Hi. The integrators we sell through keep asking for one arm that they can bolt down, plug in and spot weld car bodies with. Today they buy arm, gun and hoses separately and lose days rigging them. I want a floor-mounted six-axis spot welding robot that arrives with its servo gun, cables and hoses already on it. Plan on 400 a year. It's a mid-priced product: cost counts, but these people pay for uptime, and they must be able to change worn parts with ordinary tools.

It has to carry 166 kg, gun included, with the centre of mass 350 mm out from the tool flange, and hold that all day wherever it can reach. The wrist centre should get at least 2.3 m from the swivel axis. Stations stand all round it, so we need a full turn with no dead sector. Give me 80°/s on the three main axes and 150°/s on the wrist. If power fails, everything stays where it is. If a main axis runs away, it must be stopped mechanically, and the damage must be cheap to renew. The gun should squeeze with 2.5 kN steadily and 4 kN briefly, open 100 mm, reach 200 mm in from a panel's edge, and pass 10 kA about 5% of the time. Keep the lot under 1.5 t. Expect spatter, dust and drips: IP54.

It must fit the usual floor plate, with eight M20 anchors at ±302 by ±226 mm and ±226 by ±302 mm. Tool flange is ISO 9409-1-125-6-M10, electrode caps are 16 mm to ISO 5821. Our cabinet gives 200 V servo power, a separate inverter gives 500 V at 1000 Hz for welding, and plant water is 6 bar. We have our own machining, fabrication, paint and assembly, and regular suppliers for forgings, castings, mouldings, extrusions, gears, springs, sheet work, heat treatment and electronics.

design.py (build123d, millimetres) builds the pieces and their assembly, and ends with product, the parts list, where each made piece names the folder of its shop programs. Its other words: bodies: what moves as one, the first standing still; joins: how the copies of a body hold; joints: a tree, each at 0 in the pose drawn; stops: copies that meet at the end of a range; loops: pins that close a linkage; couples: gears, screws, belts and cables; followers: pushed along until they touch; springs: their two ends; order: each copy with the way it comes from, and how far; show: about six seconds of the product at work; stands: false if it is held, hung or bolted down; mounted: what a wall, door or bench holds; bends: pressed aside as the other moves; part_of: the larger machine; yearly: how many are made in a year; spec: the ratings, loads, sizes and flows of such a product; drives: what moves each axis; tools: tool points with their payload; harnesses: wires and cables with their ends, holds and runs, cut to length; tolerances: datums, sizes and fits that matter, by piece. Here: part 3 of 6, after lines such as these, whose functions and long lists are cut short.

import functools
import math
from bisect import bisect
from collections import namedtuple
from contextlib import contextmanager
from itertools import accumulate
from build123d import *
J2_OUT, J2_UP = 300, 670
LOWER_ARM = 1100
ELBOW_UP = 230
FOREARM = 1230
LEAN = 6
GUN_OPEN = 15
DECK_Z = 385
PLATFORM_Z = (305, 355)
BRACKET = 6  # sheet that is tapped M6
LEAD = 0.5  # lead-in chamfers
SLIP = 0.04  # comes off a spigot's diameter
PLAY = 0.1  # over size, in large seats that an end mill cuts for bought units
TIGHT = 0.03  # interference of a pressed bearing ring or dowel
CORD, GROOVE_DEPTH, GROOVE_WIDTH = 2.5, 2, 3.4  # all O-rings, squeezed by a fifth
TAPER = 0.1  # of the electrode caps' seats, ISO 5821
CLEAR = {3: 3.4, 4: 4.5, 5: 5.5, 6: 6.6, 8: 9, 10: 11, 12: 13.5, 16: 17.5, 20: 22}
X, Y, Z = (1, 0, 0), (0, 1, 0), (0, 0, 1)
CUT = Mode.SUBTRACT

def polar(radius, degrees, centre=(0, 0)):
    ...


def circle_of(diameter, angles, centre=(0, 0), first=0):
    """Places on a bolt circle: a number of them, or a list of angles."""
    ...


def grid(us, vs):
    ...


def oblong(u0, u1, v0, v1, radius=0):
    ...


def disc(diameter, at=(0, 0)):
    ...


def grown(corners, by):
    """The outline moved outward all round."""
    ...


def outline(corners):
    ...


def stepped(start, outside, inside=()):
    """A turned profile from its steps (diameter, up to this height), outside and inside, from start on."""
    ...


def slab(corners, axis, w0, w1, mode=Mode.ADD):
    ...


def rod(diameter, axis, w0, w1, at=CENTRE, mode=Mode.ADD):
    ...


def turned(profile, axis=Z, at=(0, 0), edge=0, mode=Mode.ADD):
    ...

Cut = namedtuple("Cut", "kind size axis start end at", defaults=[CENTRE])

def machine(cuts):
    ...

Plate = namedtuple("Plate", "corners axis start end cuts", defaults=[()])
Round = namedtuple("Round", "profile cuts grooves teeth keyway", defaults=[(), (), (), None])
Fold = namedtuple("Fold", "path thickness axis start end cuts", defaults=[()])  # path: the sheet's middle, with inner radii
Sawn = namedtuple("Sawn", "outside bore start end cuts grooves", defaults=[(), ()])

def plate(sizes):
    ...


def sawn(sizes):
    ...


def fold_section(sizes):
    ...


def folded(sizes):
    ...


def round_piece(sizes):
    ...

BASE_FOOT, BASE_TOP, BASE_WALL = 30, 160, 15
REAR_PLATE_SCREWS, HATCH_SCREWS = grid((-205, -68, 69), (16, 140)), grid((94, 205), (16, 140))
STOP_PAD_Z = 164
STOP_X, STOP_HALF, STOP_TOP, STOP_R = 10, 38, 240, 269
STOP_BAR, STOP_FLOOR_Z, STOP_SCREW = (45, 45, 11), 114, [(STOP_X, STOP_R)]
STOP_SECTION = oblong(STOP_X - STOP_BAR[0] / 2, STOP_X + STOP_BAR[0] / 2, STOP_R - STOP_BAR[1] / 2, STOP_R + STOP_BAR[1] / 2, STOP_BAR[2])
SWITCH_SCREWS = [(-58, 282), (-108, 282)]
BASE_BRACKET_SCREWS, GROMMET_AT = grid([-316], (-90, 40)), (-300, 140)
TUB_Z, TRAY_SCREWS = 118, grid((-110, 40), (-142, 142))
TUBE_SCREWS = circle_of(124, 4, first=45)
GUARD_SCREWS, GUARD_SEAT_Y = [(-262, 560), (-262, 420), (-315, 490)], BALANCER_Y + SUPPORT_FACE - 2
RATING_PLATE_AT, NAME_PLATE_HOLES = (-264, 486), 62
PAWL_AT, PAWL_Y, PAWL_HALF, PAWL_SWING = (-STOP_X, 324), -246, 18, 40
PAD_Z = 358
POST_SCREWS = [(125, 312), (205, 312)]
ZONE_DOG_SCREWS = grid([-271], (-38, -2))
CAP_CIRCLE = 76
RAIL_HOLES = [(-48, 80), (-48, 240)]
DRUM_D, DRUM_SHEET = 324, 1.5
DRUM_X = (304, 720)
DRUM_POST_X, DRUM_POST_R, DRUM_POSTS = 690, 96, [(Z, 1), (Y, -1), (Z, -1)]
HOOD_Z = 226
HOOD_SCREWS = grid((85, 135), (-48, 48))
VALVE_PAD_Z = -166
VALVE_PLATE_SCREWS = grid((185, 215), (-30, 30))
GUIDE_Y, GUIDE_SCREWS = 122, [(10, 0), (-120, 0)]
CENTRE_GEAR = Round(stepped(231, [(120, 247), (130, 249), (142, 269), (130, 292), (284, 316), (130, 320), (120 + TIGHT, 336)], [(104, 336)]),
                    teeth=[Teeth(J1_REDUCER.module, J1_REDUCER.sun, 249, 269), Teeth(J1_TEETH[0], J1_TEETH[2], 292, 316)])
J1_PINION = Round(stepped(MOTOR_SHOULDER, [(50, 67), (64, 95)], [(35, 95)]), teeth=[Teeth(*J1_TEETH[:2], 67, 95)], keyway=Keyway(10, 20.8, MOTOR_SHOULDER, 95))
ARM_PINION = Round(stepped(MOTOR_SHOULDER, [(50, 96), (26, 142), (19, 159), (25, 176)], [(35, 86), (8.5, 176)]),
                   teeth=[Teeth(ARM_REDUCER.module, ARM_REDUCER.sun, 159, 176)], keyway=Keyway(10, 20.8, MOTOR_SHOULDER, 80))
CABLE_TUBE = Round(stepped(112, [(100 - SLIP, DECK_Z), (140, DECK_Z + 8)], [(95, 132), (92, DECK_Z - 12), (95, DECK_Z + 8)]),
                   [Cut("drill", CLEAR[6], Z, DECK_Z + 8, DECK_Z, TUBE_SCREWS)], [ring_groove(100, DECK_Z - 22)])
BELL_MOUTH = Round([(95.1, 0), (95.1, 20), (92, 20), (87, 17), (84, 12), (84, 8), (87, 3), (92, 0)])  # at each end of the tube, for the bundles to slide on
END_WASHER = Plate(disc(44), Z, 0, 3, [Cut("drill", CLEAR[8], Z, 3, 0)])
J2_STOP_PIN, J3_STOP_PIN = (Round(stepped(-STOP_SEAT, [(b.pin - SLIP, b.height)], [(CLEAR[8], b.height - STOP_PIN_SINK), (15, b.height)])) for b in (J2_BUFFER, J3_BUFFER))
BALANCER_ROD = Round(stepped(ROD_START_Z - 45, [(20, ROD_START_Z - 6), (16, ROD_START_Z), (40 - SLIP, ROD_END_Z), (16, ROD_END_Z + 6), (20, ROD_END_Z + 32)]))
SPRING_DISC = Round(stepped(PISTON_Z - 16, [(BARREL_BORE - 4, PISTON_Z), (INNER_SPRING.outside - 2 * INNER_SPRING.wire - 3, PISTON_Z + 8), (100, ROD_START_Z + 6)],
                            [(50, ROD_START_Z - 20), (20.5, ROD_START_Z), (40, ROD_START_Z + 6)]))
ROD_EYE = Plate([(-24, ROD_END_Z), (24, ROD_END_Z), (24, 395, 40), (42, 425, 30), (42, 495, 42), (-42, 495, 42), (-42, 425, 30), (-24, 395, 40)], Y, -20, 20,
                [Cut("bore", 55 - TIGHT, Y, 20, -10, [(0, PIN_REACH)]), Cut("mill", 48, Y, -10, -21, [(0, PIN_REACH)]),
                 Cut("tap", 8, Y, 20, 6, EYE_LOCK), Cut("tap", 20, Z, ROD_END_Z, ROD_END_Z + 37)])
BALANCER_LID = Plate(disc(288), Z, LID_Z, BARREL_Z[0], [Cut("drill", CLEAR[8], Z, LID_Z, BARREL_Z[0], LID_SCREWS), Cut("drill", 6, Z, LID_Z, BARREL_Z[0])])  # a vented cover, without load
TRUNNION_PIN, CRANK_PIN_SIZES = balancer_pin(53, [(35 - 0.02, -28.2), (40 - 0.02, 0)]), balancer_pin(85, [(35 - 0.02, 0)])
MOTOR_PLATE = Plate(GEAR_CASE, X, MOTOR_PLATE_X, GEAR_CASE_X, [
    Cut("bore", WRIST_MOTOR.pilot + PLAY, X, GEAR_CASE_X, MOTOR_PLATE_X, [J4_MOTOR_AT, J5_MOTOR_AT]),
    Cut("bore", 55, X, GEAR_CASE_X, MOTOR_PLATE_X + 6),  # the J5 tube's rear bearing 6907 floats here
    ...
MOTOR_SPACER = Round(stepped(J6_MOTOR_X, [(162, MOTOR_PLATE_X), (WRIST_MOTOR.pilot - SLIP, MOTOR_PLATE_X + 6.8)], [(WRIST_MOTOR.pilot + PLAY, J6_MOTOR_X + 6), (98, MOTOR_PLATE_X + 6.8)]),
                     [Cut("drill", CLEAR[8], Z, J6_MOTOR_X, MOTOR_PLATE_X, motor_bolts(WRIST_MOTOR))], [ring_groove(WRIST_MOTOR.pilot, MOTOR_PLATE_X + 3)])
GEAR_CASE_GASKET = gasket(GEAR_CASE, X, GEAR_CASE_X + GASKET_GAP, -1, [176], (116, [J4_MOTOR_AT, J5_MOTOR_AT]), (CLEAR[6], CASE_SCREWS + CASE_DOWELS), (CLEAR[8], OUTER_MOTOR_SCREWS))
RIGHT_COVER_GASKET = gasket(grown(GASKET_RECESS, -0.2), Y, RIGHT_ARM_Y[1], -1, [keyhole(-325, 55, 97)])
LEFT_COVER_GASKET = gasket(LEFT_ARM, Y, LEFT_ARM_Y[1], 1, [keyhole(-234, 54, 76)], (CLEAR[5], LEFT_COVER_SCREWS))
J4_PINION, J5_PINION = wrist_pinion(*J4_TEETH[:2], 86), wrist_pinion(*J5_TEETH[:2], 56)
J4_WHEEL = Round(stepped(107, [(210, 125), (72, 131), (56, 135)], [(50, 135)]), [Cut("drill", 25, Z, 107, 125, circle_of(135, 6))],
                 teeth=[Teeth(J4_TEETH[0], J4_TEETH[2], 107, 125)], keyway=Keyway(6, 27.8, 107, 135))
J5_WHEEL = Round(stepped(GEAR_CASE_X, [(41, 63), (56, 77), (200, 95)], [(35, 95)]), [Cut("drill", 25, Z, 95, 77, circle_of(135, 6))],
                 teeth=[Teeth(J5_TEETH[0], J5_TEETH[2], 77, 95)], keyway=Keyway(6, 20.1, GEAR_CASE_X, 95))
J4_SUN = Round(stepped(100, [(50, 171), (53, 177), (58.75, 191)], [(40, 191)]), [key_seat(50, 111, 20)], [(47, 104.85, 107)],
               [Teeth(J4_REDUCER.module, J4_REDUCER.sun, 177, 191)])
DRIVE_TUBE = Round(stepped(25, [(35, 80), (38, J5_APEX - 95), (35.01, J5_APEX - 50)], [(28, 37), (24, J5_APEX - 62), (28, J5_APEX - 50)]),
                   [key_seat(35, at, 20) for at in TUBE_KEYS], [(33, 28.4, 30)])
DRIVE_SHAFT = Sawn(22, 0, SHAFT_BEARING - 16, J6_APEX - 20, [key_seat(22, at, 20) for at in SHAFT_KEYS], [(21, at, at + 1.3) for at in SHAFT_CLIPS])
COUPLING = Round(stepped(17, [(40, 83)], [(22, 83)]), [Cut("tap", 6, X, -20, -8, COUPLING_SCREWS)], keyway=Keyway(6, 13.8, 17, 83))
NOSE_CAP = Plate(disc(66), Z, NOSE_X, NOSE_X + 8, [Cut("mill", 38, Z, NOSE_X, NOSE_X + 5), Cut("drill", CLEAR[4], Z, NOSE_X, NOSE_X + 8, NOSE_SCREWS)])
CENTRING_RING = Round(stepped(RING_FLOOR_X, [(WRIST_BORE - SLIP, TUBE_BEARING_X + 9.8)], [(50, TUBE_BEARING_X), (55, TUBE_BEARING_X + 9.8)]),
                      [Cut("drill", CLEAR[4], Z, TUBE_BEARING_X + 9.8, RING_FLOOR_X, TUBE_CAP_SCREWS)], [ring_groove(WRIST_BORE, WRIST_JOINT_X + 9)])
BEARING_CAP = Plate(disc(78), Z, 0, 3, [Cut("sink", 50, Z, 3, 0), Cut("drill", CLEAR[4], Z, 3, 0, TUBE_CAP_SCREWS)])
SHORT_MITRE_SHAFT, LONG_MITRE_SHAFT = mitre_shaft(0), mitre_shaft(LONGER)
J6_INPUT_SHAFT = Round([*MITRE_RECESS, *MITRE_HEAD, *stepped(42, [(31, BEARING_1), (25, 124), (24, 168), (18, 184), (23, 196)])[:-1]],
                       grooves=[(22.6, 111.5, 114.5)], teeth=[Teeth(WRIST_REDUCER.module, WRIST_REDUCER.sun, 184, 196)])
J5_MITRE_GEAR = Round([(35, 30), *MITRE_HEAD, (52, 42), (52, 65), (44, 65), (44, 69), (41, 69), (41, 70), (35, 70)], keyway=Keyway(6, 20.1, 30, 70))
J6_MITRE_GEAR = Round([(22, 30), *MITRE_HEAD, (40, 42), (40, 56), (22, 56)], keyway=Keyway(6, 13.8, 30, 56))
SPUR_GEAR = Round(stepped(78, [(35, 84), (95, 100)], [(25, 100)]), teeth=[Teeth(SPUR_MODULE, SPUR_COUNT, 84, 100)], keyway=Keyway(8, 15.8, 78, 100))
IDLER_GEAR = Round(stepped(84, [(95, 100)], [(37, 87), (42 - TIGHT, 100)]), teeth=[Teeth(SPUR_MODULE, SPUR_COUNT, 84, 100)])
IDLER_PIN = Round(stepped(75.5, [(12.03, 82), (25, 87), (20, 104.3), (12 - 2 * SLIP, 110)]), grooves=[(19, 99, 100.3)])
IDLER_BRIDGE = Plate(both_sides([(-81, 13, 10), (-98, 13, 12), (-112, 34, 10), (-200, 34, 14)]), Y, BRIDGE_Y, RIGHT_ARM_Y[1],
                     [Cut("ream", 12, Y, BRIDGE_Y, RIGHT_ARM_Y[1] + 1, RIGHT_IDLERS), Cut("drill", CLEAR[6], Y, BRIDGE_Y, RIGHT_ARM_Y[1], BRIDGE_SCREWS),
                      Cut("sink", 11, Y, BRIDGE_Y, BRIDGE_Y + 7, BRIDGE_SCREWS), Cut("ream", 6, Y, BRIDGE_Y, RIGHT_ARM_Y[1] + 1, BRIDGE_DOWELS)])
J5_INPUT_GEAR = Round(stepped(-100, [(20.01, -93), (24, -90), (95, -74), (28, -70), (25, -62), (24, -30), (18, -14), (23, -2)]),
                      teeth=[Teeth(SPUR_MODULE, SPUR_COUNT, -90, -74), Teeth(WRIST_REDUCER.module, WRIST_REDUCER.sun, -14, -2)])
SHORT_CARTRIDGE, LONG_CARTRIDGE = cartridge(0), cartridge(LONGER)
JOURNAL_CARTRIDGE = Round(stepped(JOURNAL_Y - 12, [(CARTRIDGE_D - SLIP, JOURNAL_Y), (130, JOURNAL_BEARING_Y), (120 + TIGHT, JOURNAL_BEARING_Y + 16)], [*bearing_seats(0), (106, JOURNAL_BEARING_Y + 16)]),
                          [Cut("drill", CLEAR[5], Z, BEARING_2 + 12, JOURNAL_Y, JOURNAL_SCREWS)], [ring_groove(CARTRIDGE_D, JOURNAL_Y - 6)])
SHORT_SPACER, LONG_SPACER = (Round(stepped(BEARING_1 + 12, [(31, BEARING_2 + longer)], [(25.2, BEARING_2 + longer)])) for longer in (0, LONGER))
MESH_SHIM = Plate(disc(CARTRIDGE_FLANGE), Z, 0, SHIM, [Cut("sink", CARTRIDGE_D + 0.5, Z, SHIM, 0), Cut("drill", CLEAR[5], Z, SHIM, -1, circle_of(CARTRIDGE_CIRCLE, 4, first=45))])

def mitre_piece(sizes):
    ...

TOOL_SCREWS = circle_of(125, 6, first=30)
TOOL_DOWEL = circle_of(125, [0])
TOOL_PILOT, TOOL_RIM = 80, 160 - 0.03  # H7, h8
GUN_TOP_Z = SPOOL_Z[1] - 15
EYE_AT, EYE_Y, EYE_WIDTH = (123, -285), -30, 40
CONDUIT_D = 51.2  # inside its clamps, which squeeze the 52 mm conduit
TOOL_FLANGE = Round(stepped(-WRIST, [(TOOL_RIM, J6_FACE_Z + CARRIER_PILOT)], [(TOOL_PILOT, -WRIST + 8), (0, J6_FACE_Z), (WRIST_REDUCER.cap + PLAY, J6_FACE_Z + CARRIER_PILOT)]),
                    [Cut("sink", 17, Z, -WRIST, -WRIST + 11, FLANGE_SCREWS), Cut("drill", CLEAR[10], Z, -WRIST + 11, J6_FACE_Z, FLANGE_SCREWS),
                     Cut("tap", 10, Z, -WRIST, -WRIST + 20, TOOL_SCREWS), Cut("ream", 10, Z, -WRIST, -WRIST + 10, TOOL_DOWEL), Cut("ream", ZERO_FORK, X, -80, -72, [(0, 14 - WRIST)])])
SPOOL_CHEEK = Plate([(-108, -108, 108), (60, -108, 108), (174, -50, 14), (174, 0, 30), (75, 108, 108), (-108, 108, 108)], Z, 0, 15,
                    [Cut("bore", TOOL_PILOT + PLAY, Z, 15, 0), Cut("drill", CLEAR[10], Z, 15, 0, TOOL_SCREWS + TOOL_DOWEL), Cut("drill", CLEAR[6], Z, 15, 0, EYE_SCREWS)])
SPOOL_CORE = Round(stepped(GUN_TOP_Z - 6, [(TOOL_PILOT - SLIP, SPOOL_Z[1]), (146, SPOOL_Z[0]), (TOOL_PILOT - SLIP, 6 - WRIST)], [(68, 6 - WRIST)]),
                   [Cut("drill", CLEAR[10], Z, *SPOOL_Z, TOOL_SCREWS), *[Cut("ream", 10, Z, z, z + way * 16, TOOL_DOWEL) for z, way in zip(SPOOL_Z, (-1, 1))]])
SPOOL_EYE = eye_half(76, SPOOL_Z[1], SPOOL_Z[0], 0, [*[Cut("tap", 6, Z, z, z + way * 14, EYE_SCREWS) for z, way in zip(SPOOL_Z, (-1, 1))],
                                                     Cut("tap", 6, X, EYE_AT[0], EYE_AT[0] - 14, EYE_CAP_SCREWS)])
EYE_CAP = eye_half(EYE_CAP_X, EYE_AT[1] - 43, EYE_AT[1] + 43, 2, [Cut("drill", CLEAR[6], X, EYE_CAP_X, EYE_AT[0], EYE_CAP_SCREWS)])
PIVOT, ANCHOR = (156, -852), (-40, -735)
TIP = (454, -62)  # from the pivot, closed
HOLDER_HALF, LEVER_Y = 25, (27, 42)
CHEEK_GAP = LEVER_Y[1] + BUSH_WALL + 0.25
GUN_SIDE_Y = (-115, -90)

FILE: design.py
TRANSFORMER_X, TRANSFORMER_Z = (-290, -90), (-852, -794, -550, -481)
TRANSFORMER_SCREWS = grid((-256, -150), (-822, -528))
FRAME_CLAMP, LOOP_CLAMP = (-190, -500), TRANSFORMER_SCREWS[2]
TERMINAL_Z, TERMINALS_X, TERMINAL_THREAD = -905, (-130, -228), 26
RIB_THICK, RIBS_X = 25, (-76.5, 49.5)
RIB_TOP_SCREW_Y, RIB_SCREWS_Z = -60, (-410, -470, -540, -610)
TOP_PLATE_SCREWS = grid((-70, -18, 35), [-102.5])
RIB_SCREWS, RIB_TOP_SCREWS = grid(RIBS_X, RIB_SCREWS_Z), grid(RIBS_X, [RIB_TOP_SCREW_Y])
BLOCK_SCREWS = [(70, -850), (105, -795), (10, -780)]
PIN_FLOOR_Y = -70
HOLDER_BOLTS, HOLDER_DOWELS = grid((155, 179), [-915]), grid((126, 208), [-915])  # the dowels carry the tip force
GUN_GUARD_SCREWS = [(215, -830), (215, -865)]
GUN_PLATE_AT, GUN_PLATE_TILT = (278, -834), 5
LEVER_ROOM_Z = -892  # below this, block and cheek reach in to the fixed arm's insulators
LOWER_AXIS_Z, UPPER_AXIS_Z = -958, 95
BUS_Z = -985
BUS_SCREWS = [(75, 0), (105, 0)]
CAP_LENGTH, ADAPTER_BODY, ADAPTER_FLAT = 20, 15, 9
ADAPTER_D, ADAPTER_SOCKET, ADAPTER_SPIGOT = 18, 13, 15
ELECTRODE_D, WATERWAY = 36, 10
# A holder clamps its arm in a slit socket. lug: 1 if the slit is on top; inlet: 1 if the water comes in from the left.
Holder = namedtuple("Holder", "mouth axis_z lug inlet bolts dowels")
SOCKET_DEPTH, CLAMP_LUG = 65, 44
BUTT_RING = 12  # bore of the O-ring in the socket's floor, which the arm's butt squeezes


def clamp_screws(h):
    return grid((h.mouth - 37, h.mouth - 13), [h.axis_z + h.lug * (CLAMP_LUG - 13)])


def water_ports(h):
    """Side and place of the inlet, which feeds the inner tube, and of the outlet, which drains the ring round it."""
    return [(h.inlet, (h.mouth - SOCKET_DEPTH - 25, h.axis_z)), (-h.inlet, (h.mouth - SOCKET_DEPTH - 10, h.axis_z))]


def holder_cuts(h):
    floor, axis = h.mouth - SOCKET_DEPTH, [(0, h.axis_z)]
    (_, (inlet_x, _)), (_, (outlet_x, _)) = water_ports(h)
    return [Cut("bore", ELECTRODE_D, X, h.mouth, floor, axis), Cut("sink", BUTT_RING + 2 * CORD, X, floor, floor - GROOVE_DEPTH, axis),
            Cut("drill", WATERWAY, X, floor, outlet_x, axis), Cut("drill", 5, X, outlet_x, inlet_x, axis),
            Cut("drill", 14.2, Y, HOLDER_HALF, -HOLDER_HALF, h.bolts), Cut("bore", 24, Y, HOLDER_HALF, -HOLDER_HALF, h.dowels),
            Cut("drill", CLEAR[10], Y, HOLDER_HALF, 0, clamp_screws(h)), Cut("tap", 10, Y, 0, -HOLDER_HALF - 3, clamp_screws(h)),
            *[cut for side, at in water_ports(h) for cut in (Cut("drill", 8.5, Y, side * HOLDER_HALF, -side * 5, [at]), Cut("tap", 10, Y, side * HOLDER_HALF, side * 13, [at]))],
            Cut("mill", oblong(floor + 16, h.mouth + 10, -4, 4, 4), Z, h.axis_z + h.lug * CLAMP_LUG, h.axis_z + h.lug * (ELECTRODE_D / 2 - 1))]


def terminal_screws(x):
    return grid((x - 13, x + 13), [0])


GUN_TOP_PLATE = Plate(oblong(-95, 76, GUN_SIDE_Y[0], 85, 8), Z, GUN_TOP_Z - 25, GUN_TOP_Z,
                      [Cut("drill", CLEAR[10], Z, GUN_TOP_Z, GUN_TOP_Z - 25, TOOL_SCREWS + TOP_PLATE_SCREWS + RIB_TOP_SCREWS),
                       Cut("sink", 18, Z, GUN_TOP_Z, GUN_TOP_Z - 11, TOP_PLATE_SCREWS + RIB_TOP_SCREWS),
                       Cut("bore", TOOL_PILOT, Z, GUN_TOP_Z, GUN_TOP_Z - 7), Cut("ream", 10, Z, GUN_TOP_Z, GUN_TOP_Z - 10, TOOL_DOWEL),
                       Cut("sink", 21, Z, GUN_TOP_Z - 25, GUN_TOP_Z - 17, TOOL_SCREWS)])

GUN_SIDE_PLATE = Plate([(62, -370), (-95, -370), (-95, -481, 20), (-282, -481, 10), (-282, -850, 10), (-40, -850, 30), (40, -885, 20), (135, -885, 20), (135, -765, 20), (62, -690, 60)],
                       Y, *GUN_SIDE_Y,
                       [Cut("mill", oblong(-62, 35, -475, -408, 14), Y, -90, -105), Cut("mill", oblong(-62, 35, -690, -500, 14), Y, -90, -105),
                        Cut("mill", oblong(-262, -105, -795, -555, 14), Y, -90, -109), Cut("tap", 6, Y, -115, -103, [FRAME_CLAMP]),
                        Cut("drill", CLEAR[10], Y, -90, -115, TRANSFORMER_SCREWS + BLOCK_SCREWS + RIB_SCREWS), Cut("sink", 17, Y, -115, -104, RIB_SCREWS),
                        Cut("tap", 10, Z, -370, -394, TOP_PLATE_SCREWS)])
GUN_RIB = Plate([(-90, -370), (-90, -690), (-78, -690, 6), (-46, -520, 60), (-46, -370)], X, -RIB_THICK / 2, RIB_THICK / 2,
                [Cut("tap", 10, Z, -370, -394, [(0, RIB_TOP_SCREW_Y)]), Cut("tap", 10, Y, -90, -71, grid([0], RIB_SCREWS_Z))])
PIVOT_BLOCK = Plate([(-70, -705, 25), (-70, -765, 25), (55, -880, 30), (102, -880, 14), (102, -940, 20), (232, -940, 20), (232, -832, 30), (120, -768, 30), (-15, -705, 25)],
                    Y, GUN_SIDE_Y[1], -LEVER_Y[0],
                    [Cut("mill", oblong(-86, 248, LEVER_ROOM_Z, -690, 11), Y, -LEVER_Y[0], -CHEEK_GAP),
                     Cut("bore", 25, Y, -CHEEK_GAP, PIN_FLOOR_Y, [PIVOT, ANCHOR]), Cut("bore", 20 - TIGHT, Y, -LEVER_Y[0], -63, HOLDER_DOWELS),
                     Cut("tap", 10, Y, PIN_FLOOR_Y, -93, [PIVOT, ANCHOR]), Cut("tap", 10, Y, -LEVER_Y[0], -61, HOLDER_BOLTS), Cut("tap", 10, Y, -90, -66, BLOCK_SCREWS)])
PIVOT_CHEEK = Plate([(116, -815, 14), (104, -890, 14), (104, -937, 14), (230, -937, 14), (230, -815, 8)], Y, LEVER_Y[0], 63,
                    [Cut("mill", oblong(88, 246, LEVER_ROOM_Z, -800, 11), Y, LEVER_Y[0], CHEEK_GAP), Cut("bore", 25, Y, CHEEK_GAP, 64, [PIVOT]),
                     Cut("bore", 20 + SLIP, Y, LEVER_Y[0], 64, HOLDER_DOWELS), Cut("drill", CLEAR[10], Y, LEVER_Y[0], 64, HOLDER_BOLTS), Cut("tap", 6, Y, 63, 50, GUN_GUARD_SCREWS)])
PIVOT_PIN = Round(stepped(PIN_FLOOR_Y, [(25 - 0.03, 63.2), (38, 71)], [(11, 71)]))
ANCHOR_STUD = Round(stepped(PIN_FLOOR_Y + 0.5, [(25 - 0.03, -CHEEK_GAP), (44, -12.2), (20 - 0.03, 12.2)], [(11, 12.2)]))
INSULATOR_THICK = LEVER_Y[0] - HOLDER_HALF
FIXED_INSULATOR = Plate(oblong(108, 226, -934, -896, 10), Y, 0, INSULATOR_THICK,
                        [Cut("drill", CLEAR[10], Y, INSULATOR_THICK, 0, HOLDER_BOLTS), Cut("drill", 20.5, Y, INSULATOR_THICK, -1, HOLDER_DOWELS)])
INSULATING_SLEEVE = Sawn(14, 11, -24.5, 24.5)
DOWEL_BUSH = Round(stepped(-24.5, [(24.08, 24.5)], [(20.05, 24.5)]))
GUN_GUARD = Plate([(196, -786, 4), (364, -772, 4), (380, -878, 4), (204, -892, 4)], Y, 63, 67,
                  [Cut("drill", CLEAR[6], Y, 67, 63, GUN_GUARD_SCREWS), Cut("tap", 3, Y, 67, 61, circle_of(NAME_PLATE_HOLES, 2, GUN_PLATE_AT, GUN_PLATE_TILT))])
FIXED_SIDE = Holder(335, LOWER_AXIS_Z, -1, 1, HOLDER_BOLTS, HOLDER_DOWELS)
LOWER_HOLDER = Plate([(58, BUS_Z), (272, BUS_Z, 11), (280, LOWER_AXIS_Z - CLAMP_LUG, 8), (FIXED_SIDE.mouth, LOWER_AXIS_Z - CLAMP_LUG, 8), (FIXED_SIDE.mouth, -930, 4),
                      (248, -930, 14), (228, -895, 8), (110, -895, 8), (100, -940, 11), (58, -940, 4)],
                     Y, -HOLDER_HALF, HOLDER_HALF, [*holder_cuts(FIXED_SIDE), Cut("tap", 10, Z, BUS_Z, BUS_Z + 24, BUS_SCREWS)])
BUS_BAR = Plate([(120, BUS_Z), (-150, BUS_Z, 30), (-200, -945, 30), (-200, TERMINAL_Z), (-256, TERMINAL_Z), (-256, -1005, 8), (120, -1005, 4)], Y, -20, 20,
                [Cut("drill", CLEAR[10], Z, -1005, BUS_Z, BUS_SCREWS), Cut("drill", CLEAR[10], Z, -1005, TERMINAL_Z, terminal_screws(TERMINALS_X[1]))])
# The arm's end is as stout as a round bar needs to be for its waterway and the adapter's seat
LOWER_TIP_X = PIVOT[0] + TIP[0]
LOWER_ELECTRODE_ARM = Round([(ELECTRODE_D, 270), (ELECTRODE_D, 410), (33, 426), (24, 624), (WATERWAY, 624), (WATERWAY, 270)],
                            [Cut("sink", size, X, *span, [(0, LOWER_TIP_X)]) for size, span in ((ADAPTER_D + 2, (13, ADAPTER_FLAT)), (ADAPTER_SOCKET, (ADAPTER_FLAT, ADAPTER_FLAT - ADAPTER_SPIGOT - 0.5)))])
# The straight inner tube of the lower arm plugs into this riser's foot, which turns the water up into the cap
WATER_RISER = Round([(0, -6), (8.06, -6), (8.06, 3), (5, 4.5), (5, 30), (0, 30)], [Cut("drill", 4, Z, 30, -1), Cut("drill", 5, X, -4.1, 0)])
ADAPTER_SEAT, KEY_GAP = 12.06, 1.5  # the cap's 1:10 taper, ISO 5821; a forked key in the gap under the cap frees it
# The adapter's shoulder seats, and carries tip force and current. Its spigot is soldered in with tin-silver, which leaves the copper hard;
# in the lower arm the water passes through the port in its side.
CAP_ADAPTER = Round([(8, -ADAPTER_SPIGOT), (ADAPTER_SOCKET - PLAY, -ADAPTER_SPIGOT), (ADAPTER_SOCKET - PLAY, 0), (ADAPTER_D, 0), (ADAPTER_D, ADAPTER_BODY - KEY_GAP),
                     (ADAPTER_SEAT + KEY_GAP * TAPER, ADAPTER_BODY - KEY_GAP), (ADAPTER_SEAT - 8 * TAPER, ADAPTER_BODY + 8), (8, ADAPTER_BODY + 8)],
                    [Cut("drill", 9, X, -ADAPTER_SOCKET / 2, -2, [(0, 1 - ADAPTER_FLAT)])])

# ================================================================ moving gun arm, closed, measured from the pivot
LEVER_BOLTS, LEVER_DOWELS = grid((-24, 16), [UPPER_AXIS_Z]), grid((-58, 50), [UPPER_AXIS_Z])
LEVER_TIP = (23, 234)  # the tips get 0.43 of the actuator's force: 3 kN rated, 5 kN at its peak
TAIL_X, SHUNT_LUG_X = -142, -98
SHUNT_SCREWS = grid([TAIL_X + 18], (-13, 13))
SHANK_D, SHANK_BORE, SHANK_START, SHANK_MOUTH, SHANK_BEND = 20, 8, 367, 412, 40
SHANK_SOCKET = SHANK_D - 0.05  # shrunk on at 250 C, which leaves both hard
SHANK_END_Z = TIP[1] + CAP_LENGTH + ADAPTER_BODY
SHANK_SEAT = Cut("sink", ADAPTER_SOCKET, Z, SHANK_END_Z, SHANK_END_Z + ADAPTER_SPIGOT + 0.5, [(TIP[0], 0)])


def gun_lever(dowel_hole, holes):
    return Plate([(-20, -32, 32), (22, -32, 32), (75, 95, 60), (45, 260, 26), (8, 260, 26), (-86, 95, 40)], Y, 0, LEVER_Y[1] - LEVER_Y[0],
                 [Cut("bore", 28, Y, 15, 0), Cut("bore", 23, Y, 15, 0, [LEVER_TIP]), Cut("bore", dowel_hole, Y, 15, 0, LEVER_DOWELS), holes])


LEFT_LEVER, RIGHT_LEVER = gun_lever(20 + SLIP, Cut("drill", CLEAR[10], Y, 15, 0, LEVER_BOLTS)), gun_lever(20 - TIGHT, Cut("tap", 10, Y, 15, -3, LEVER_BOLTS))
LEVER_INSULATOR = Plate(oblong(-78, 70, 76, 114, 14), Y, 0, INSULATOR_THICK, [Cut("drill", CLEAR[10], Y, 2, 0, LEVER_BOLTS), Cut("drill", 20.5, Y, 2, 0, LEVER_DOWELS)])
MOVING_SIDE = Holder(175, UPPER_AXIS_Z, 1, -1, LEVER_BOLTS, LEVER_DOWELS)
UPPER_HOLDER = Plate([(TAIL_X, 72), (70, 72, 30), (95, 68, 30), (MOVING_SIDE.mouth, 68, 4), (MOVING_SIDE.mouth, UPPER_AXIS_Z + CLAMP_LUG, 8), (120, UPPER_AXIS_Z + CLAMP_LUG, 8),
                      (112, 120, 11), (-85, 120, 30), (TAIL_X, 102, 4)],
                     Y, -HOLDER_HALF, HOLDER_HALF, [*holder_cuts(MOVING_SIDE), Cut("tap", 10, Z, 72, 96, SHUNT_SCREWS)])
UPPER_ELECTRODE_ARM = Round([(ELECTRODE_D, 110), (ELECTRODE_D, 270), (28, SHANK_MOUTH), (SHANK_SOCKET, SHANK_MOUTH), (SHANK_SOCKET, SHANK_START),
                             (WATERWAY, SHANK_START), (WATERWAY, 110)])


def bent_tube(outside, bore, start, end, radius):
    """From start along +x, then round one bend up or down to end; both are (x, z)."""
    with BuildPart() as tube:
        with BuildLine(Plane.XZ):
            FilletPolyline(start, (end[0], start[1]), end, radius=radius)
        with BuildSketch(Plane.YZ.offset(start[0])):
            with Locations((0, start[1])):
                Circle(outside / 2)
                Circle(bore / 2, mode=CUT)
        sweep()
    return tube.part


def make_upper_shank():
    with BuildPart() as shank:
        add(bent_tube(SHANK_D, SHANK_BORE, (SHANK_START, UPPER_AXIS_Z), (TIP[0], SHANK_END_Z), SHANK_BEND))
        machine([SHANK_SEAT])
    return shank.part


# ================================================================ bought units of the gun
def opened(p):
    """Where a point of the moving arm lies in the gun's frame."""
    return polar(math.hypot(*p), math.degrees(math.atan2(p[1], p[0])) + GUN_OPEN, PIVOT)


ACTUATOR_REACH = math.dist(opened(LEVER_TIP), ANCHOR)
ACTUATOR_STROKE = math.dist((PIVOT[0] + LEVER_TIP[0], PIVOT[1] + LEVER_TIP[1]), ANCHOR) - ACTUATOR_REACH
ACTUATOR_SOCKETS = [(-66, -42, 222), (-66, -42, 192)]
WELD_SOCKET, WELD_PLUG = (-100, 38, -424), 120
FITTING_HEIGHT = 22
TRANSFORMER_PORTS = grid((-60, -20), [-822])  # on its back
THERMOSTAT_SOCKET = (-297, -30, -420)


def make_electrode_cap():  # ISO 5821, 16 x 20
    with BuildPart() as cap:
        turned([(0, CAP_LENGTH), (16, CAP_LENGTH, 5), (16, 0), (12, 0), (12 - 9.5 * TAPER, 9.5), (0, 11.5)])
    return cap.part


def make_transformer_core():
    with BuildPart() as core:
        slab(oblong(TRANSFORMER_X[0] + 1, TRANSFORMER_X[1] - 1, -89, 89, 6), Z, *TRANSFORMER_Z[1:3])
        slab(oblong(-280, -150, -640, -592), Y, 88, 90)  # rating plates
        slab(oblong(-250, -145, -750, -678), Y, 88, 90)
    return core.part


def transformer_end(low, high):
    slab(oblong(*TRANSFORMER_X, -90, 90, 5), Z, low, high)
    for side in (1, -1):
        rod(10, Y, side * 90, side * 66, [p for p in TRANSFORMER_SCREWS if low < p[1] < high], CUT)


def make_transformer_head():
    x, y, z = WELD_SOCKET
    with BuildPart() as head:
        transformer_end(*TRANSFORMER_Z[2:])
        slab(oblong(-285, -138, -76, 76, 6), Z, TRANSFORMER_Z[3], -374)
        slab(oblong(-260, -178, -468, -392, 4), Y, 76, 80)
        rod(10, Y, 80, 84, grid((-246, -192), (-456, -404)))
        slab(oblong(y - 36, y + 36, z - 36, z + 36, 5), X, -138, -128)
        rod(50, X, -128, x, [(y, z)])
        rod(12, X, THERMOSTAT_SOCKET[0], -280, [THERMOSTAT_SOCKET[1:]])
        rod(10, X, TRANSFORMER_X[1] - 16, TRANSFORMER_X[1], grid((-12, 56), [-526]), CUT)  # spare mounting holes
    return head.part


def make_transformer_foot():
    with BuildPart() as foot:
        transformer_end(*TRANSFORMER_Z[:2])
        rod(10, X, TRANSFORMER_X[0], TRANSFORMER_X[0] + 14, TRANSFORMER_PORTS, CUT)
    return foot.part


def make_transformer_terminal():
    with BuildPart() as terminal:
        slab(oblong(-28, 28, -45, 45, 4), Z, TERMINAL_Z, TRANSFORMER_Z[0])
        rod(10, Z, TERMINAL_Z, TERMINAL_Z + TERMINAL_THREAD, terminal_screws(0), CUT)
        rod(10, Y, -45, 45, [(0, -870)], CUT)
    return terminal.part


def make_shunt():
    """A pack of copper leaves, pressed solid at its ends, from the moving arm's tail round to the transformer. Fewer leaves are drawn"""
    turn, low = opened((-52, 66)), TERMINAL_Z - 6

    def layer(thickness, start, end):
        return outline(fold_section(Fold([opened((start, 66)), (*turn, 28 - thickness / 2), (turn[0], low, 36 - thickness / 2), (TERMINALS_X[0] + end, low)], thickness, Y, 0, 0)))
    with BuildPart() as shunt:
        with BuildSketch(Plane.XZ):
            add(layer(12, SHUNT_LUG_X, -24))
            for k in range(9):
                add(layer(11.2 - 1.3 * k, -88, 24), mode=CUT)
                add(layer(10.8 - 1.3 * k, -88, 24))
        extrude(amount=24, both=True)
        rod(CLEAR[10], Z, TERMINAL_Z - 13, TERMINAL_Z, terminal_screws(TERMINALS_X[0]), CUT)
    return shunt.part


def make_shunt_lug():
    """The shunt's solid end that goes with the moving arm."""
    return plate(Plate(oblong(TAIL_X + 4, SHUNT_LUG_X, -24, 24), Z, 60, 72, [Cut("drill", CLEAR[10], Z, 72, 60, SHUNT_SCREWS)]))


def make_actuator_case():
    """Its origin is between the trunnions; the rod leaves toward -z."""
    with BuildPart() as case:
        slab(oblong(-36, 36, -26.5, 26.5, 8), Z, -45, 42)
        rod(20 - 0.04, Y, -LEVER_Y[1], LEVER_Y[1])
        slab([(-55, -38), (-38, -55), (38, -55), (55, -38), (55, 38), (38, 55), (-38, 55), (-55, 38)], Z, 40, 175)
        for x in (-20, 0, 20):
            slab(oblong(x - 3, x + 3, -58, 58), Z, 46, 169)
        slab(oblong(-44, 44, -44, 44, 10), Z, 175, 255)
        slab(oblong(-92, -36, -32, 32, 10), Z, 60, 238)
        slab(oblong(36, 74, -32, 32, 10), Z, 130, 250)
        slab(oblong(-30, 22, 228, 248, 2), Y, 43, 45)  # rating plate
        for (x, y, z), size in zip(ACTUATOR_SOCKETS, (12, 17)):
            rod(size, Y, y, 0, [(x, z)])
        rod(28.06, Z, -45, 60, mode=CUT)
    return case.part


def make_actuator_rod():
    with BuildPart() as piston:
        rod(28, Z, 20 - ACTUATOR_REACH, 59.9)
        rod(48, Y, -12, 12, [(0, -ACTUATOR_REACH)])
        rod(20, Y, -12, 12, [(0, -ACTUATOR_REACH)], CUT)
        for side in (1, -1):
            rod(60, Y, side * 12, side * 15, [(0, -ACTUATOR_REACH)], CUT)
    return piston.part


def make_hose_fitting(hose):
    with BuildPart() as fitting:
        turned(stepped(-8, [(10, 0), (hose + 4.5, FITTING_HEIGHT)], [(6, FITTING_HEIGHT)]))
        with BuildSketch():
            RegularPolygon(8.5, 6, major_radius=False)
            Circle(5, mode=CUT)
        extrude(amount=9)
    return fitting.part


def make_weld_plug():
    with BuildPart() as plug:
        turned(stepped(0, [(62, 30), (52, 74), (57, 88), (42, WELD_PLUG)], [(50, 14), (0, WELD_PLUG)]), edge=1.5)
    return plug.part


# ================================================================ plates, guards and straps
def cover_plate(screws, margin, thickness=3, cuts=()):
    us, vs = zip(*screws)
    return Plate(oblong(min(us) - margin, max(us) + margin, min(vs) - margin, max(vs) + margin, 4), Z, 0, thickness, [Cut("drill", CLEAR[6], Z, thickness, 0, screws), *cuts])


def strap(inside, width, foot):
    """A square saddle on y = 0 for a bundle along z."""
    wall = inside / 2 + 1
    return Fold([(-foot - 9, 1), (-wall, 1, 2), (-wall, inside + 1, 24), (wall, inside + 1, 24), (wall, 1, 2), (foot + 9, 1)], 2, Z, -width / 2, width / 2,
                [Cut("drill", CLEAR[6], Y, 2, 0, grid((-foot, foot), [0]))])


WATER_UNIONS = ("transformer feed", "transformer return", "tip feed", "tip return")
# Sockets in the base's rear plate: place, hole
PANEL = {"encoder": ((-66, 109), 23), "gun power": ((-133, 109), 23), "gun signals": ((-99, 86), 23), "weld": ((-178, 100), 40),
         **{use: ((-186 + 36 * k, 47), 20) for k, use in enumerate(WATER_UNIONS)}}
POWER_SOCKETS, POWER_SOCKET_SCREWS = {"arm": (49, 79), "wrist": (-16, 79)}, grid((-16, 16), (-41.5, 41.5))  # heavy-duty housings of size 10B, 57 wide over their levers
PANEL_SOCKET = 20  # how far they reach in
BOARD_AT, BOARD_SIZE = (147, 79), (112, 92)
BOARD_SCREWS = grid((-50, 50), (-40, 40))
CELL_HOLDERS, HOLDER_PEGS = grid([-18], (-12, -33)), [(2.75, 6), (49.23, -6)]  # Keystone 2460
SIDE_PLATE = cover_plate(grid((-48, 48), (-30, 30)), 15)
BOX_PLATE = cover_plate(grid((-34, 34), (-42, 42)), 12)
REAR_PLATE = cover_plate(REAR_PLATE_SCREWS, 12, cuts=[*[Cut("sink", size + 0.4, Z, 3, 0, [at]) for at, size in PANEL.values()],
                                                      *[Cut("mill", oblong(x - 17.5, x + 17.5, y - 32.5, y + 32.5, 2), Z, 3, 0) for x, y in POWER_SOCKETS.values()],
                                                      Cut("drill", CLEAR[4], Z, 3, 0, [(x + u, y + v) for x, y in POWER_SOCKETS.values() for u, v in POWER_SOCKET_SCREWS])])
BATTERY_HATCH = cover_plate(HATCH_SCREWS, 12, cuts=[Cut("drill", CLEAR[3], Z, 3, 0, [(BOARD_AT[0] + u, BOARD_AT[1] + v) for u, v in BOARD_SCREWS])])
NAME_PLATE = Plate(oblong(-36, 36, -23, 23, 3), Z, 0, 1.5, [Cut("drill", CLEAR[3], Z, 1.5, 0, circle_of(NAME_PLATE_HOLES, 2))])
JUNCTION_BOARD = Plate(oblong(-BOARD_SIZE[0] / 2, BOARD_SIZE[0] / 2, -BOARD_SIZE[1] / 2, BOARD_SIZE[1] / 2), Z, 0, 1.6,
                       [Cut("drill", 3.2, Z, 1.6, 0, BOARD_SCREWS), Cut("drill", 2.64, Z, 1.6, 0, [(x + u, y + v) for x, y in CELL_HOLDERS for u, v in HOLDER_PEGS])])
CORE_CAP = Plate(disc(94), Z, 0, 3, [Cut("drill", CLEAR[5], Z, 3, 0, circle_of(CAP_CIRCLE, 4))])
ZONE_SOCKET = (-132, 282, STOP_PAD_Z + 15)
STOP_BLOCK = Plate(STOP_SECTION, Z, STOP_FLOOR_Z, STOP_TOP,
                   [Cut("sink", 18, Z, STOP_TOP, STOP_TOP - 11, STOP_SCREW), Cut("drill", CLEAR[10], Z, STOP_TOP - 11, STOP_FLOOR_Z, STOP_SCREW)])
J1_BUFFER = Plate([(STOP_X - STOP_HALF, STOP_PAD_Z), (62, STOP_PAD_Z), (62, 180, 3), (STOP_X + STOP_HALF, 190, 11), (STOP_X + STOP_HALF, STOP_TOP, 2), (STOP_X - STOP_HALF, STOP_TOP, 2)],
                  Y, STOP_R - 25, STOP_R + 25, [Cut("mill", grown(STOP_SECTION, -0.5), Z, STOP_TOP, STOP_PAD_Z)])
STOP_PAWL = Plate([(-PAWL_HALF, -112, 4), (PAWL_HALF, -112, 4), (PAWL_HALF, PAWL_HALF, PAWL_HALF), (-PAWL_HALF, PAWL_HALF, PAWL_HALF)], Y, PAWL_Y - 24.8, PAWL_Y - 0.2,
                  [Cut("ream", 16, Y, PAWL_Y, PAWL_Y - 26)])
ZONE_DOG = Fold([(-262, PLATFORM_Z[0] - 1.5), (-282, PLATFORM_Z[0] - 1.5, 3), (-282, 245, 3), (-304, 245)], 3, Y, -52, 12,
                [Cut("drill", CLEAR[6], Z, PLATFORM_Z[0] - 3, PLATFORM_Z[0], ZONE_DOG_SCREWS)])  # lies over the switch when the arm is parked to its right
TURRET_BRACKET_Y, TURRET_CLAMP = -23, (52, 535)
TURRET_BRACKET = Fold([(-54, DECK_Z + 11), (TURRET_BRACKET_Y - 3, DECK_Z + 11, 5), (TURRET_BRACKET_Y - 3, TURRET_CLAMP[1] + 12)], BRACKET, X, -54, 62,
                      [Cut("drill", CLEAR[6], Z, DECK_Z + 8 + BRACKET, DECK_Z + 8, TUBE_SCREWS[2:]), Cut("tap", 6, Y, TURRET_BRACKET_Y, TURRET_BRACKET_Y - 9, [TURRET_CLAMP])])
BASE_BRACKET_Z, BASE_CLAMP_SCREWS = 84, [(-262, 58), (-262, -110)]
BASE_BRACKET = Fold([(-330, BASE_TOP - BASE_WALL - 3), (-290, BASE_TOP - BASE_WALL - 3, 5), (-290, BASE_BRACKET_Z + 3, 5), (-248, BASE_BRACKET_Z + 3)], BRACKET, Y, -122, 70,
                    [Cut("tap", 6, Z, BASE_TOP - BASE_WALL, BASE_TOP - BASE_WALL - 9, BASE_BRACKET_SCREWS), Cut("tap", 6, Z, BASE_BRACKET_Z, BASE_BRACKET_Z + 9, BASE_CLAMP_SCREWS)])
CABLE_TRAY = Fold([(-152, TUB_Z - 1), (-125, TUB_Z - 1, 2), (-125, 2, 2), (125, 2, 2), (125, TUB_Z - 1, 2), (152, TUB_Z - 1)], 2, X, -135, 70,
                  [Cut("drill", CLEAR[6], Z, TUB_Z - 2, TUB_Z, TRAY_SCREWS)])  # keeps the bundles off the floor
STRAP_FOOT, CONDUIT_FOOT, JACKET_D = 48, 44, 66
BUNDLE_STRAP, CONDUIT_CLAMP = strap(JACKET_D, 62, STRAP_FOOT), strap(CONDUIT_D, EYE_WIDTH, CONDUIT_FOOT)
MOTOR_STRAPS, WELD_STRAPS = [(0, 0), (0, 165), (0, 315)], [(-122, -68), (-172, 300)]  # on the rail
CABLE_RAIL = Plate([(62, -36, 6), (62, 350, 6), (-234, 350, 6), (-234, 266, 6), (-72, 266, 10), (-72, 20, 20), (-184, -34, 6), (-184, -102, 6), (-60, -102, 6), (-60, -36, 6)], Y, -BRACKET, 0,
                   [Cut("drill", CLEAR[10], Y, 0, -BRACKET, RAIL_HOLES), Cut("tap", 6, Y, 0, -9, [(x + side * STRAP_FOOT, z) for x, z in MOTOR_STRAPS + WELD_STRAPS for side in (1, -1)])])
POST_X, POST_Y, POST_STRAP_Z, POST_TILT = 165, 270, 512, 20
CABLE_POST = Fold([(326, PAD_Z + 3), (POST_Y - 3, PAD_Z + 3, 5), (POST_Y - 3, 560)], BRACKET, X, POST_X - 62, POST_X + 66,
                  [Cut("drill", CLEAR[8], Z, PAD_Z + BRACKET, PAD_Z, POST_SCREWS), Cut("tap", 6, Y, POST_Y, POST_Y - 9, circle_of(2 * STRAP_FOOT, 2, (POST_X, POST_STRAP_Z), -POST_TILT))])
GUARD_Y, GUARD_STRAP_AT = 414, (-350, 648)
CABLE_GUARD = Plate([(-120, 388, 4), (-120, 442, 4), (-228, 442, 6), (-228, 607, 6), (-320, 707, 6), (-385, 707, 6), (-456, 590, 6), (-456, 490, 6), (-366, 365, 6)], Y, GUARD_Y, GUARD_Y + BRACKET,
                    [Cut("drill", CLEAR[8], Y, GUARD_Y + BRACKET, GUARD_Y, GUARD_SCREWS),
                     Cut("tap", 6, Y, GUARD_Y + BRACKET, GUARD_Y - 3, circle_of(2 * STRAP_FOOT, 2, GUARD_STRAP_AT, 90))])
GUARD_SPACER = Sawn(20, 10, GUARD_SEAT_Y, GUARD_Y)
HOOD_SIDE_Y = 87
HOOD_CLAMP = (125, -80.5, 182)
STRAP_PLATE_SCREWS, SWITCH_ARM_SCREWS = grid([134], (179, 195, 211)), grid((16, 45, 74), [196])
ELBOW_STRAPS, ELBOW_STRAP_DIP = [(-134, 102), (-56, 184)], 6
FLOW_SWITCH_SCREWS = grid([-285], (165, 205))
FLOW_SWITCH_X, FLOW_PORTS = -260, [(74, 207), (52, 207), (62, 184)]
ELBOW_HOOD = Fold([(HOOD_CLAMP[1] + 3, 170), (HOOD_CLAMP[1] + 3, HOOD_Z + 3, 5), (HOOD_SIDE_Y - 3, HOOD_Z + 3, 5), (HOOD_SIDE_Y - 3, 170)], BRACKET, X, 5, 160,
                  [Cut("drill", CLEAR[8], Z, HOOD_Z + BRACKET, HOOD_Z, HOOD_SCREWS), Cut("tap", 6, Y, HOOD_SIDE_Y, HOOD_SIDE_Y - 9, STRAP_PLATE_SCREWS + SWITCH_ARM_SCREWS),
                   Cut("tap", 6, Y, HOOD_CLAMP[1], HOOD_CLAMP[1] + 9, [HOOD_CLAMP[::2]])])
STRAP_PLATE_KNEE, STRAP_PLATE_YAW, STRAP_PLATE_RELIEF = (116, HOOD_SIDE_Y + 3), 42, (104, 124)
STRAP_PLATE = Fold([(144, STRAP_PLATE_KNEE[1]), (*STRAP_PLATE_KNEE, 5), polar(170, 180 - STRAP_PLATE_YAW, STRAP_PLATE_KNEE)], BRACKET, Z, 44, 242,
                   [Cut("drill", CLEAR[6], Y, HOOD_SIDE_Y + BRACKET, HOOD_SIDE_Y, STRAP_PLATE_SCREWS)])
STRAP_FACE = Pos(*STRAP_PLATE_KNEE) * Rot(0, 0, -STRAP_PLATE_YAW) * Pos(0, BRACKET / 2)
ELBOW_STRAP_SCREWS = [p for at in ELBOW_STRAPS for p in circle_of(2 * STRAP_FOOT, 2, at, 90 + ELBOW_STRAP_DIP)]
SWITCH_ARM = Plate([(86, 216, 5), (-45, 216, 5), (-70, 195, 20), (-225, 195, 20), (-255, 222, 8), (-302, 222, 8), (-302, 105, 8), (-215, 125, 8), (-215, 160, 8),
                    (-20, 160, 20), (5, 176, 20), (86, 176, 5)], Y, HOOD_SIDE_Y, HOOD_SIDE_Y + 10,
                   [Cut("drill", CLEAR[6], Y, HOOD_SIDE_Y + 10, HOOD_SIDE_Y - 1, SWITCH_ARM_SCREWS + FLOW_SWITCH_SCREWS)])
VALVE_SIDE_Y, VALVE_SCREWS = 55, grid((255, 285), [VALVE_PAD_Z - 22])  # for the valve of an air gun, where one is fitted
VALVE_PLATE = Fold([(-VALVE_SIDE_Y, -228), (-VALVE_SIDE_Y, VALVE_PAD_Z - 1.5, 3), (VALVE_SIDE_Y, VALVE_PAD_Z - 1.5, 3), (VALVE_SIDE_Y, -218)], 3, X, 172, 450,
                   [Cut("drill", CLEAR[8], Z, VALVE_PAD_Z - 3, VALVE_PAD_Z, VALVE_PLATE_SCREWS), Cut("drill", CLEAR[6], Y, VALVE_SIDE_Y + 1.5, VALVE_SIDE_Y - 1.5, VALVE_SCREWS)])
WEAR_PLATE = Plate([(72, 28, 8), (-135, 28, 4), (-135, -34, 10), (-30, -80, 70), (72, -70, 68)], Y, GUIDE_Y, GUIDE_Y + 3, [Cut("drill", CLEAR[6], Y, GUIDE_Y + 3, GUIDE_Y, GUIDE_SCREWS)])
CONDUIT_GUIDE = Fold([(-135, GUIDE_Y + 5.5), (75, GUIDE_Y + 5.5, 40), (75, 228, 50), (-60, 228)], 5, Z, -28, 22, [Cut("drill", CLEAR[6], Y, GUIDE_Y + 8, GUIDE_Y + 3, GUIDE_SCREWS)])
DRUM_BAND_X = (466, 500)
COUPLER_X, COUPLER_R, COUPLER_ANGLE = (553, 715), 194, 4
SPARE_ANGLE = -15  # two screws wait here for a second coupler
COUPLER_SCREWS, DRUM_GUARD_SCREWS = grid((595, 651), [0]), grid((625, 660), [0])
DRUM_GUARD = Fold([(-84, 146), (-36, DRUM_D / 2 + 1.5, 100), (36, DRUM_D / 2 + 1.5, 100), (84, 146)], 3, X, 610, 775,
                  [Cut("drill", CLEAR[6], Z, DRUM_D / 2 + 3, DRUM_D / 2, DRUM_GUARD_SCREWS), Cut("drill", 16, Z, DRUM_D / 2 + 3, DRUM_D / 2, [(DRUM_POST_X, 0)])])
DRUM_POST = Sawn(22, 10, DRUM_POST_R, DRUM_D / 2 - DRUM_SHEET - 0.38)
DRUM_CLAMPS = [(180, 620), (108, 585)]  # degrees round from the left side, and x
DRUM_HOLES = {CLEAR[8]: grid((90, 180, 270), [DRUM_POST_X]),
              CLEAR[6]: [*((90, x) for x, _ in DRUM_GUARD_SCREWS), *grid((COUPLER_ANGLE, SPARE_ANGLE), [x for x, _ in COUPLER_SCREWS]), *DRUM_CLAMPS]}


def make_strap_plate():
    with BuildPart() as bracket:
        add(folded(STRAP_PLATE))
        with BuildPart(mode=Mode.PRIVATE) as cuts:
            slab(oblong(-STRAP_PLATE_RELIEF[0], 60, 0, STRAP_PLATE_RELIEF[1]), Y, -40, 40)
            rod(6, Y, -BRACKET, 0, ELBOW_STRAP_SCREWS)
        add(STRAP_FACE * cuts.part, mode=CUT)
    return bracket.part


def make_cable_drum():
    rear, front = DRUM_X
    with BuildPart() as drum:
        turned(stepped(rear, [(DRUM_D, front)], [(DRUM_D - 2 * DRUM_SHEET, front)]), X)
        for size, holes in DRUM_HOLES.items():
            for angle, x in holes:
                with Locations(Rot(angle, 0, 0)):
                    rod(size, Y, 0, DRUM_D, [(x, 0)], CUT)
    return drum.part


def make_weld_coupler():
    back, front = COUPLER_X
    with BuildPart() as coupler:
        turned(stepped(back, [(38, back + 26), (48, back + 62), (54, back + 80), (46, back + 112), (52, back + 138), (40, front)]), X, (COUPLER_R, 0), edge=1.5)
        slab(oblong(back + 30, back + 110, -10, 10, 3), Y, DRUM_D / 2, COUPLER_R)
        rod(6, Y, DRUM_D / 2, DRUM_D / 2 + 12, COUPLER_SCREWS, CUT)
    return coupler.part


def make_zone_switch():
    with BuildPart() as switch:
        slab(oblong(-120, -46, 266, 298, 4), Z, STOP_PAD_Z, STOP_PAD_Z + 26)
        rod(18, Z, STOP_PAD_Z + 26, 240, [(-78, 282)])
        rod(12, X, ZONE_SOCKET[0], -120, [ZONE_SOCKET[1:]])
        rod(CLEAR[6], Z, STOP_PAD_Z, STOP_PAD_Z + 26, SWITCH_SCREWS, CUT)
    return switch.part


def make_flow_switch():
    with BuildPart() as box:
        slab(oblong(-365, -270, 150, 218, 6), Y, 40, HOOD_SIDE_Y)
        rod(14, X, -270, FLOW_SWITCH_X, FLOW_PORTS)
        rod(6, Y, HOOD_SIDE_Y - 14, HOOD_SIDE_Y, FLOW_SWITCH_SCREWS, CUT)
    return box.part


def make_panel_socket(size):
    """Its flange lies on z = 0, outside the plate; its thread reaches inward, to +z."""
    with BuildPart() as socket:
        turned(stepped(-24, [(size, -4), (size + 10, 0), (size, PANEL_SOCKET)], [(size - 5, -10), (0, PANEL_SOCKET)]), edge=LEAD)
    return socket.part


def make_power_socket():
    """Its flange lies on z = 0, outside the plate; its insert reaches inward, to +z."""
    with BuildPart() as socket:
        slab(oblong(-21.5, 21.5, -46.5, 46.5, 4), Z, -4, 0)
        slab(oblong(-21.5, 21.5, -36.5, 36.5, 5), Z, -29, -4)
        for end in (1, -1):  # a locking lever round each end, on its pegs
            slab([(x, end * y, radius) for x, y, radius in ((-27, 12, 0), (-27, 52, 5), (27, 52, 5), (27, 12, 0), (23, 12, 0), (23, 48, 1), (-23, 48, 1), (-23, 12, 0))], Z, -32, -15)
            rod(8, X, -28.5, 28.5, [(end * 20, -21)])
        slab(oblong(-17, 17, -32, 32, 3), Z, -29, -14, CUT)
        slab(oblong(-17, 17, -32, 32, 3), Z, 0, PANEL_SOCKET)
        rod(CLEAR[4], Z, -4, 0, POWER_SOCKET_SCREWS, CUT)
    return socket.part


# ================================================================ the plain pieces, each from its list of sizes
def make_centre_gear():
    return round_piece(CENTRE_GEAR)


def make_j1_pinion():
    return round_piece(J1_PINION)


def make_arm_pinion():
    return round_piece(ARM_PINION)


def make_cable_tube():
    return round_piece(CABLE_TUBE)


def make_bell_mouth():
    return round_piece(BELL_MOUTH)


def make_end_washer():
    return plate(END_WASHER)


def make_j2_stop_pin():
    return round_piece(J2_STOP_PIN)


def make_j3_stop_pin():
    return round_piece(J3_STOP_PIN)


def make_balancer_rod():
    return round_piece(BALANCER_ROD)


def make_spring_disc():
    return round_piece(SPRING_DISC)


def make_rod_eye():
    return plate(ROD_EYE)


def make_balancer_lid():
    return plate(BALANCER_LID)


def make_trunnion_pin():
    return round_piece(TRUNNION_PIN)


def make_crank_pin():
    return round_piece(CRANK_PIN_SIZES)


def make_motor_plate():
    return plate(MOTOR_PLATE)

def make_motor_spacer():
    return round_piece(MOTOR_SPACER)


def make_gear_case_gasket():
    return plate(GEAR_CASE_GASKET)


def make_right_cover_gasket():
    return plate(RIGHT_COVER_GASKET)


def make_left_cover_gasket():
    return plate(LEFT_COVER_GASKET)


def make_j4_pinion():
    return round_piece(J4_PINION)


def make_j5_pinion():
    return round_piece(J5_PINION)


def make_j4_gear_wheel():
    return round_piece(J4_WHEEL)


def make_j5_gear_wheel():
    return round_piece(J5_WHEEL)


def make_j4_sun_gear():
    return round_piece(J4_SUN)


def make_drive_tube():
    return round_piece(DRIVE_TUBE)


def make_drive_shaft():
    return sawn(DRIVE_SHAFT)


def make_coupling():
    return round_piece(COUPLING)


def make_centring_ring():
    return round_piece(CENTRING_RING)


def make_bearing_cap():
    return plate(BEARING_CAP)


def make_short_mitre_gear_shaft():
    return mitre_piece(SHORT_MITRE_SHAFT)


def make_long_mitre_gear_shaft():
    return mitre_piece(LONG_MITRE_SHAFT)


def make_j6_input_gear_shaft():
    return mitre_piece(J6_INPUT_SHAFT)


def make_j5_mitre_gear():
    return mitre_piece(J5_MITRE_GEAR)


def make_j6_mitre_gear():
    return mitre_piece(J6_MITRE_GEAR)


def make_spur_gear():
    return round_piece(SPUR_GEAR)


def make_idler_gear():
    return round_piece(IDLER_GEAR)


def make_idler_pin():
    return round_piece(IDLER_PIN)


def make_idler_bridge():
    return plate(IDLER_BRIDGE)


def make_j5_input_gear():
    return round_piece(J5_INPUT_GEAR)


def make_journal_cartridge():
    return round_piece(JOURNAL_CARTRIDGE)


def make_short_spacer():
    return round_piece(SHORT_SPACER)


def make_long_spacer():
    return round_piece(LONG_SPACER)


def make_nose_cap():
    return plate(NOSE_CAP)


def make_short_cartridge():
    return round_piece(SHORT_CARTRIDGE)


def make_long_cartridge():
    return round_piece(LONG_CARTRIDGE)


def make_mesh_shim():
    return plate(MESH_SHIM)


def make_tool_flange():
    return round_piece(TOOL_FLANGE)


def make_spool_cheek():
    return plate(SPOOL_CHEEK)


def make_spool_core():
    return round_piece(SPOOL_CORE)


def make_spool_eye():
    return plate(SPOOL_EYE)


def make_eye_cap():
    return plate(EYE_CAP)


def make_gun_top_plate():
    return plate(GUN_TOP_PLATE)


def make_gun_side_plate():
    return plate(GUN_SIDE_PLATE)


def make_gun_rib():
    return plate(GUN_RIB)


def make_pivot_block():
    return plate(PIVOT_BLOCK)


def make_pivot_cheek():
    return plate(PIVOT_CHEEK)


def make_pivot_pin():
    return round_piece(PIVOT_PIN)


def make_anchor_stud():
    return round_piece(ANCHOR_STUD)


def make_fixed_insulator():
    return plate(FIXED_INSULATOR)


def make_insulating_sleeve():
    return sawn(INSULATING_SLEEVE)


def make_dowel_bush():
    return round_piece(DOWEL_BUSH)


def make_gun_guard():
    return plate(GUN_GUARD)


def make_lower_holder():
    return plate(LOWER_HOLDER)


def make_bus_bar():
    return plate(BUS_BAR)


def make_lower_electrode_arm():
    return round_piece(LOWER_ELECTRODE_ARM)


def make_water_riser():
    return round_piece(WATER_RISER)


def make_cap_adapter():
    return round_piece(CAP_ADAPTER)


def make_left_lever():
    return plate(LEFT_LEVER)


def make_right_lever():
    return plate(RIGHT_LEVER)


def make_lever_insulator():
    return plate(LEVER_INSULATOR)


def make_upper_holder():
    return plate(UPPER_HOLDER)


def make_upper_electrode_arm():
    return round_piece(UPPER_ELECTRODE_ARM)


def make_side_plate():
    return plate(SIDE_PLATE)


def make_box_plate():
    return plate(BOX_PLATE)


def make_rear_plate():
    return plate(REAR_PLATE)


def make_battery_hatch():
    return plate(BATTERY_HATCH)


def make_name_plate():
    return plate(NAME_PLATE)


def make_junction_board():
    return plate(JUNCTION_BOARD)


def make_core_cap():
    return plate(CORE_CAP)


def make_stop_block():
    return plate(STOP_BLOCK)


def make_j1_buffer():
    return plate(J1_BUFFER)


def make_stop_pawl():
    return plate(STOP_PAWL)


def make_zone_dog():
    return folded(ZONE_DOG)


def make_turret_bracket():
    return folded(TURRET_BRACKET)


def make_base_bracket():
    return folded(BASE_BRACKET)


def make_cable_tray():
    return folded(CABLE_TRAY)


def make_bundle_strap():
    return folded(BUNDLE_STRAP)


def make_conduit_clamp():
    return folded(CONDUIT_CLAMP)


def make_cable_rail():
    return plate(CABLE_RAIL)


def make_cable_post():
    return folded(CABLE_POST)


def make_cable_guard():
    return plate(CABLE_GUARD)


def make_guard_spacer():
    return sawn(GUARD_SPACER)


def make_elbow_hood():
    return folded(ELBOW_HOOD)


def make_switch_arm():
    return plate(SWITCH_ARM)


def make_valve_plate():
    return folded(VALVE_PLATE)


def make_wear_plate():
    return plate(WEAR_PLATE)


def make_conduit_guide():
    return folded(CONDUIT_GUIDE)


def make_drum_guard():
    return folded(DRUM_GUARD)


def make_drum_post():
    return sawn(DRUM_POST)


# ================================================================ the robot, put together in order
pieces, shapes, places, bodies = {}, {}, {}, {"base": []}
joins, joints, couples, followers, loops, drives, stops = [], [], [], [], [], [], []
benches = [[]]  # the order of assembly, and those of the groups being built aside

ORANGE, BLACK, GREY = "#e2663a paint", "#2b2b2e paint", "#555658 paint"
IRON, CAST_ALUMINIUM, ALUMINIUM, GEAR_STEEL = "ductile iron", "aluminium A356", "aluminium 6061-T6", "case-hardening steel 16MnCr5"
# Elbow housing, forearm and wrist body are A356-T6: the foundry solution-treats and ages them before they are machined
STEEL, ALLOY_STEEL, SHEET, LAMINATE, RUBBER = "steel C45", "alloy steel 42CrMo4", "mild steel S235", "phenolic laminate", "rubber NBR"
COPPER, HARD_COPPER = "copper", "copper CuCr1Zr"
BRONZE = "#7d6048 metal"

TURRET = Rot(0, 0, -90)
SHOULDER = TURRET * Pos(J2_OUT, 0, J2_UP) * Rot(0, -LEAN, 0)
ELBOW = SHOULDER * Pos(0, 0, LOWER_ARM) * Rot(0, LEAN, 0) * Pos(0, 0, ELBOW_UP)
HAND = ELBOW * Pos(FOREARM, 0, 0)
